Machine builders and repair shops drive fans, pumps, compressors and conveyors from 4 kW motors by wedge belts. They need a V-belt pulley that a wholesaler can hold as one stock item for many shaft sizes. A fitter must be able to mount it, and take it off again years later, with hand tools and without a press or puller.

The pulley works indoors in dusty air, behind the machine's fixed guard. The drives already use SPA wedge belts, and their speed ratios call for a 100 mm pitch diameter. Motors are started direct on line. Parts that depend on the shaft size may be ordered separately. The pulley may lie on a shelf for a year before use and must not rust there.

| Item | Target or limit |
|---|---|
| Power | 4 kW at 1,450 rpm |
| Starting torque | 60 N m |
| Belts | SPA, grooves to ISO 4183, pitch diameter 100 mm |
| Shafts | 19 to 38 mm, h9, keyways to DIN 6885 |
| Length taken up on the shaft, fastening included | At most 40 mm |
| Mass on the shaft, fastening included | At most 1.6 kg |
| Balance | G 6.3 at 1,450 rpm |
| Storage | One year indoors without rust |
| Volume | 5,000 a year |
| Works cost, without shaft-specific parts | At most 12 euros |

## Design

## What the belts and the motor ask

At 1,450 rpm, 4 kW is 4,000 / 151.8 = 26 N m. At a radius of 50 mm that is a net belt pull of 530 N. Starting raises the torque to 60 N m, or 1,200 N at the pitch line. With tension in both strands I allow 600 N of sideways pull per belt in steady running.

An SPA belt on a 100 mm pulley carries a little over 2 kW at this speed by the usual rating tables. One belt is short. Two carry a little over 4 kW, before the service factor for direct-on-line starts and the corrections for wrap and belt length. ISO 4183 spaces the grooves 15 mm apart. With 10 mm from each outer groove centre to the face, two grooves make a rim 35 mm wide. Three would make 50 mm, over the 40 mm limit.

## One stock item for every shaft

The shaft connection decides the rest of the layout.

| Choice | Option | Result |
|---|---|---|
| Shaft connection | Finished bore, keyway and set screw | Each shaft size is another stock item, and a tight fit needs a puller. Rejected |
| | Split taper bush | One pulley for all shafts; screws clamp it and push it off. Chosen |
| Bush size | 1210 | Largest bore 32 mm, too small for a 38 mm shaft. Rejected |
| | 2012 | Its 69.85 mm seat leaves 4 mm under the grooves before any screw hole is cut. Rejected |
| | 1610 | Takes 14 to 42 mm shafts and leaves room for the screws. Chosen |
| Seat position | Centred in the width | No tilting moment, but a recess in both faces and sunken screws. Rejected |
| | Big end flush with one face | One flat face and open access to the screws. Chosen |
| Blank | Steel bar, 110 x 38 mm | 2.8 kg of steel for a 1.0 kg part. Rejected on cost |
| | Sand-cast grey iron ring | Cheap metal, hole already cast, short chips. Chosen |

The seat's middle lies 12.7 mm from the back face and the belts' middle 17.5 mm. The steady belt load therefore tilts the pulley by 1,200 N x 4.8 mm = 5.8 N m, which is small for a clamped cone 25.4 mm long. Both belt planes, at 10 and 25 mm, fall within the seat's length, the front one only just.

## Grooves that wedge without bottoming

The groove is 11 mm wide at the pitch diameter and has a 34 degree angle, the standard's angle for a small SPA pulley. The wedge multiplies friction by 1 / sin 17 = 3.4. The rim is 105.5 mm across and the groove is 13.75 mm deep. A belt 10 mm high, level with the rim, keeps 3.75 mm clear of the floor. If it touched the floor it would lose its wedging and slip. The lips are rounded to 0.5 mm so that they do not cut the belt.

## A cone that holds by friction

The seat is 57.15 mm at the back face and 53.6 mm at its small end, with 8 degrees included. The half angle of 4 degrees is below the friction angle of about 8.5 degrees, so the cone locks itself.

- **Screw force:** 20 N m / (0.17 x 9.5 mm) = 12 kN each, 24 kN for two.
- **Force on the cone:** 24 / (sin 4 + 0.15 cos 4) = 109 kN.
- **Slip torque at the cone:** 0.15 x 109 kN x 27.7 mm = 450 N m.
- **Slip torque on a 19 mm shaft:** 0.15 x 109 kN x 9.5 mm = 155 N m, less what closing the bush takes. The key backs it up.
- **Bursting:** the cone pressure is 109,000 / (π x 55.4 x 25.4) = 25 N/mm². It pulls each side of the ring with 17.6 kN. Beside a half thread 490 mm² is left, so the mean stress is 36 N/mm². I estimate the peak at the thread's notch at up to 130, against a strength of about 195 for this iron in so thick a casting.

## Screw holes shared with the bush

Two 3/8-16 BSW half threads lie opposite each other on a 54 mm circle. The bush's plain pockets complete them, so each screw climbs the pulley's thread and pushes the bush inward. A quarter turn away the roles swap: the pulley has a plain 10 mm pocket, 16 mm deep, and the bush has the thread. A screw moved there pushes on the pocket floor and jacks the bush out.

The threads reach out to a diameter of 63.5 mm. A front recess 66 mm across and 9.6 mm deep lets the tap run out, with 1.2 mm to the recess wall above its rounded corner. The groove floors are at 78 mm, which leaves 6 mm of iron outside the recess and 7 mm outside the pocket. With so little depth between seat and grooves, a web or spokes would save little. The mass limit allows a solid body.

## From a plain ring to a true-running pulley

| Piece | Material | Process | Source |
|---|---|---|---|
| Pulley | Grey cast iron, EN-GJL-250 | Sand-cast ring, turned, drilled, tapped, balanced, phosphated | Made |
| Taper bush 1610 | Grey iron | Standard part | Ordered by shaft size |
| Two grub screws, 3/8 BSW x 5/8 in | Hardened steel | Standard part | Come with the bush |

At 5,000 a year a simple sand pattern pays for itself. The ring is cast without grooves, which would be undercuts when the pattern is drawn along the axis. Its hole stays below 43 mm, so there is metal all round the screw holes when they are drilled.

1. The first chucking turns the front face, recess, both grooves and the rim except its back land.
2. The screw holes are drilled and tapped as whole holes, because tools wander in a half hole.
3. The second chucking, seated on the finished front face, turns the back face, the back land and the cone. The cone opens the holes to halves.
4. The pulley is balanced in one plane. The front face has room between recess and rim for shallow 11 mm holes on an 84 mm circle. Their tips stay 2.5 mm clear of the front groove.
5. Black phosphate and oil protect the iron. The cone is masked, since it must grip dry.

## Fitting on the machine

1. Degrease cone, bush and shaft.
2. Put the bush in from the flat face and start the oiled screws.
3. Fit the key, slide the unit on and line up the grooves.
4. Tighten the screws in turn to 20 N m, tap the bush home, tighten again and check the alignment. Fill the open jacking hole with grease against dust.
5. Lay on the belts, tension them and close the guard.

## Check against the brief

| Target | Verdict |
|---|---|
| 4 kW at 1,450 rpm | To be tested; the belts have little reserve. Their rating must first be worked out with service factor, wrap and length. If it falls short, the buyer must be asked about cogged XPA belts, which fit these grooves |
| 60 N m starting | To be tested. The clamping holds by calculation: 450 N m at the cone, about 155 N m on the smallest shaft before closing loss. The belts need more than the steady 600 N each to pull 1,200 N without slip; that tension, and its load on bush and shaft, must be worked out before release |
| SPA, 100 mm pitch | Met as drawn: 11 mm wide at 100 mm diameter, 34 degrees, 15 mm apart |
| Shafts 19 to 38 mm | Met; the bush covers 14 to 42 mm, with full DIN 6885 keyways up to 38 mm |
| Length 40 mm | Met: 35 mm, with the bush within about 1 mm of flush |
| Mass 1.6 kg | Met: 1.0 kg plus 0.4 kg for the bush with the smallest bore |
| G 6.3 at 1,450 rpm | Met by the bare pulley as drawn: 32 g mm left, G 4.9; to be tested with bush, screws and key |
| One year without rust | To be tested; the bare cone relies on oil |
| 5,000 a year | Not shown. Batch casting and turning suit it, but the machine hours per pulley must be set against the works' capacity |
| Hand tools, no press or puller | Met for mounting: two screws clamp the bush. Release by the jacking screw after years in dusty service is to be tested |
| 12 euros | Not costed; the plain cast ring, single stock item and bought bush serve it. Casting, machining, balancing and finish are to be priced before release |

Weak spots that stay open:

- **Balance at 2,900 rpm:** the drawn holes do not reach G 6.3 there. Each pulley is drilled to its own reading, and that speed needs a finer correction.
- **Bush position:** no shoulder stops the bush. The h9 tolerance on a 38 mm shaft alone shifts it by 0.062 / 0.14 = 0.4 mm, so alignment is checked after tightening.
- **Run-out:** grooves and cone are cut in separate chuckings. Run-out between them must be measured, with 0.2 mm as the limit.
- **Settling:** screw torque and belt tension need a check after the first hour under load.

design.py (build123d, millimetres) builds the pieces and their assembly, and ends with product, the parts list, where each made piece names the folder of its shop programs. Its other words: bodies: what moves as one, the first standing still; order: each copy with the way it comes from, and how far; show: about six seconds of the product at work; stands: false if it is held, hung or bolted down; mounted: what a wall, door or bench holds; spins: how it spins; part_of: the larger machine; yearly: how many are made in a year; spec: the ratings, loads, sizes and flows of such a product.

FILE: design.py
"""Two-groove V-belt pulley, SPA 100, for a 1610 taper bush. It is sold bare: the bush and its screws are ordered by shaft size."""

from math import radians, tan

from build123d import *


# Rim and grooves: section SPA to ISO 4183
PITCH_D = 100
PITCH_WIDTH = 11
PITCH_DEPTH = 2.75
GROOVE_DEPTH = 13.75  # the standard's depth
GROOVE_ANGLE = 34
GROOVE_PITCH = 15
GROOVE_EDGE = 10
GROOVES = 2
RIM_CHAMFER = 1
LIP_RADIUS = 0.5

# Seat for a taper bush 1610; the bush goes in from the back face, which is flat
SEAT_D = 57.15
SEAT_LENGTH = 25.4
SEAT_ANGLE = 8
SEAT_CHAMFER = 0.5  # lead-in for the bush

# Half holes for the 1610 bush's grub screws, 3/8-16 BSW to BS 84
SCREW_CIRCLE = 54
SCREW_ANGLE = 240
SCREWS = 2  # the second lies opposite the first
THREAD_D = 9.525
THREAD_PITCH = 25.4 / 16
JACK_D = 10  # plain pocket, on whose floor a screw pushes the bush out
JACK_DEPTH = 16  # one screw length
JACK_ANGLE = SCREW_ANGLE + 90
MOUTH_D = 11  # countersink that starts the screws

# Recess in the front face
RECESS_D = 66
RECESS_CHAMFER = 1
RECESS_FILLET = 2

# Balancing holes in the front face, as on one pulley: each is drilled at the angle and depth of its own reading
BALANCE_D = 11
BALANCE_DEPTH = 1
BALANCE_POINT = 118
BALANCE_CIRCLE = 84
BALANCE_ANGLES = (154, 176)

RIM_D = PITCH_D + 2 * PITCH_DEPTH
WIDTH = 2 * GROOVE_EDGE + (GROOVES - 1) * GROOVE_PITCH
GROOVE_PLACES = [GROOVE_EDGE + k * GROOVE_PITCH for k in range(GROOVES)]
FLANK_SLOPE = tan(radians(GROOVE_ANGLE / 2))
GROOVE_WIDTH = PITCH_WIDTH + 2 * PITCH_DEPTH * FLANK_SLOPE
SEAT_SLOPE = tan(radians(SEAT_ANGLE / 2))
SEAT_SMALL_D = SEAT_D - 2 * SEAT_LENGTH * SEAT_SLOPE
BALANCE_CONE = BALANCE_D / 2 / tan(radians(BALANCE_POINT / 2))


def corners(section, d, *heights):
    """The corners of a half section that lie on diameter d, at the given heights."""
    return [v for v in section.vertices() if any(abs(v.X - d / 2) + abs(v.Y - z) < 0.01 for z in heights)]


def make_pulley():
    """The axis is z, the back face lies at z = 0."""
    with BuildPart() as pulley:
        # Half section: bush seat, rim and recess, less the belt grooves
        with BuildSketch(Plane.XZ) as section:
            Polygon((SEAT_D / 2, 0), (RIM_D / 2, 0), (RIM_D / 2, WIDTH), (RECESS_D / 2, WIDTH),
                    (RECESS_D / 2, SEAT_LENGTH), (SEAT_SMALL_D / 2, SEAT_LENGTH), align=None)
            with Locations([(RIM_D / 2, z) for z in GROOVE_PLACES]):
                Trapezoid(GROOVE_WIDTH, GROOVE_DEPTH, 90 - GROOVE_ANGLE / 2, rotation=90, align=(Align.CENTER, Align.MIN), mode=Mode.SUBTRACT)
            for z in GROOVE_PLACES:
                fillet(corners(section, RIM_D, z - GROOVE_WIDTH / 2, z + GROOVE_WIDTH / 2), LIP_RADIUS)
            chamfer(corners(section, RIM_D, 0, WIDTH), RIM_CHAMFER)
            chamfer(corners(section, RECESS_D, WIDTH), RECESS_CHAMFER)
            fillet(corners(section, RECESS_D, SEAT_LENGTH), RECESS_FILLET)
            chamfer(corners(section, SEAT_D, 0), SEAT_CHAMFER)
        revolve(axis=Axis.Z)

        # Half threads and jacking pocket, from the back face
        with PolarLocations(SCREW_CIRCLE / 2, SCREWS, SCREW_ANGLE), Locations(Rot(X=180)):
            CounterSinkHole(THREAD_D / 2, MOUTH_D / 2, counter_sink_angle=90)
        with PolarLocations(SCREW_CIRCLE / 2, 1, JACK_ANGLE), Locations(Rot(X=180)):
            CounterSinkHole(JACK_D / 2, MOUTH_D / 2, JACK_DEPTH, counter_sink_angle=90)

        # Balancing holes
        for angle in BALANCE_ANGLES:
            with Locations((0, 0, WIDTH)), PolarLocations(BALANCE_CIRCLE / 2, 1, angle):
                Hole(BALANCE_D / 2, BALANCE_DEPTH)
                with Locations((0, 0, -BALANCE_DEPTH)):
                    Cone(0, BALANCE_D / 2, BALANCE_CONE, align=(Align.CENTER, Align.CENTER, Align.MAX), mode=Mode.SUBTRACT)
    return pulley.part


if __name__ == "__main__":
    pulley = make_pulley()
    assembly = Compound(children=[
        Location((0, WIDTH, RIM_D / 2), (90, 0, 0)) * pulley,  # Pulley-1
    ])

MIDDLE = [0, WIDTH / 2, RIM_D / 2]
product = {
    "name": "Two-groove taper bush V-belt pulley SPA 100, for bush 1610",
    "yearly": 5000,
    "part_of": "V-belt drive",
    "pieces": {"Pulley": {
        "folder": "pulley",
        "material": "cast iron",  # grey iron EN-GJL-250
        "finish": "black phosphate",  # oiled; the bush seat is masked and stays bright
        # Each is half a thread: the bush's plain pocket completes the hole
        "threads": [{"male": False, "d": THREAD_D, "pitch": THREAD_PITCH, "from": list(place.position), "to": list(place.position + (0, 0, SEAT_LENGTH))}
                    for place in PolarLocations(SCREW_CIRCLE / 2, SCREWS, SCREW_ANGLE)],
    }},
    "bodies": {"pulley": ["Pulley-1"]},
    "order": [{"put": ["Pulley-1"]}],
    "stands": False,
    "mounted": ["Pulley-1"],  # held only at its seat, by the bush on the machine's shaft
    "spins": {"axis": [0, 1, 0], "at": MIDDLE},  # it turns with that shaft, driving two belts or driven by them
    "show": [{"move": {"spin": 1080}, "seconds": 6, "steady": True}],
    "spec": {
        "size": [RIM_D, WIDTH, RIM_D],
        "grams": 1000,
        "mates": [["Pulley-1", "taper hub 1610"], ["Pulley-1", "V pulley SPA"]],
        # Each belt's pull at 4 kW and 1450 rpm; it is spread over the wrap and comes with 26 N m in all
        "loads": [{"on": "Pulley-1", "newtons": 600, "way": [0, 0, -1], "at": [0, WIDTH - z, (RIM_D + PITCH_D) / 2]} for z in GROOVE_PLACES],
    },
}
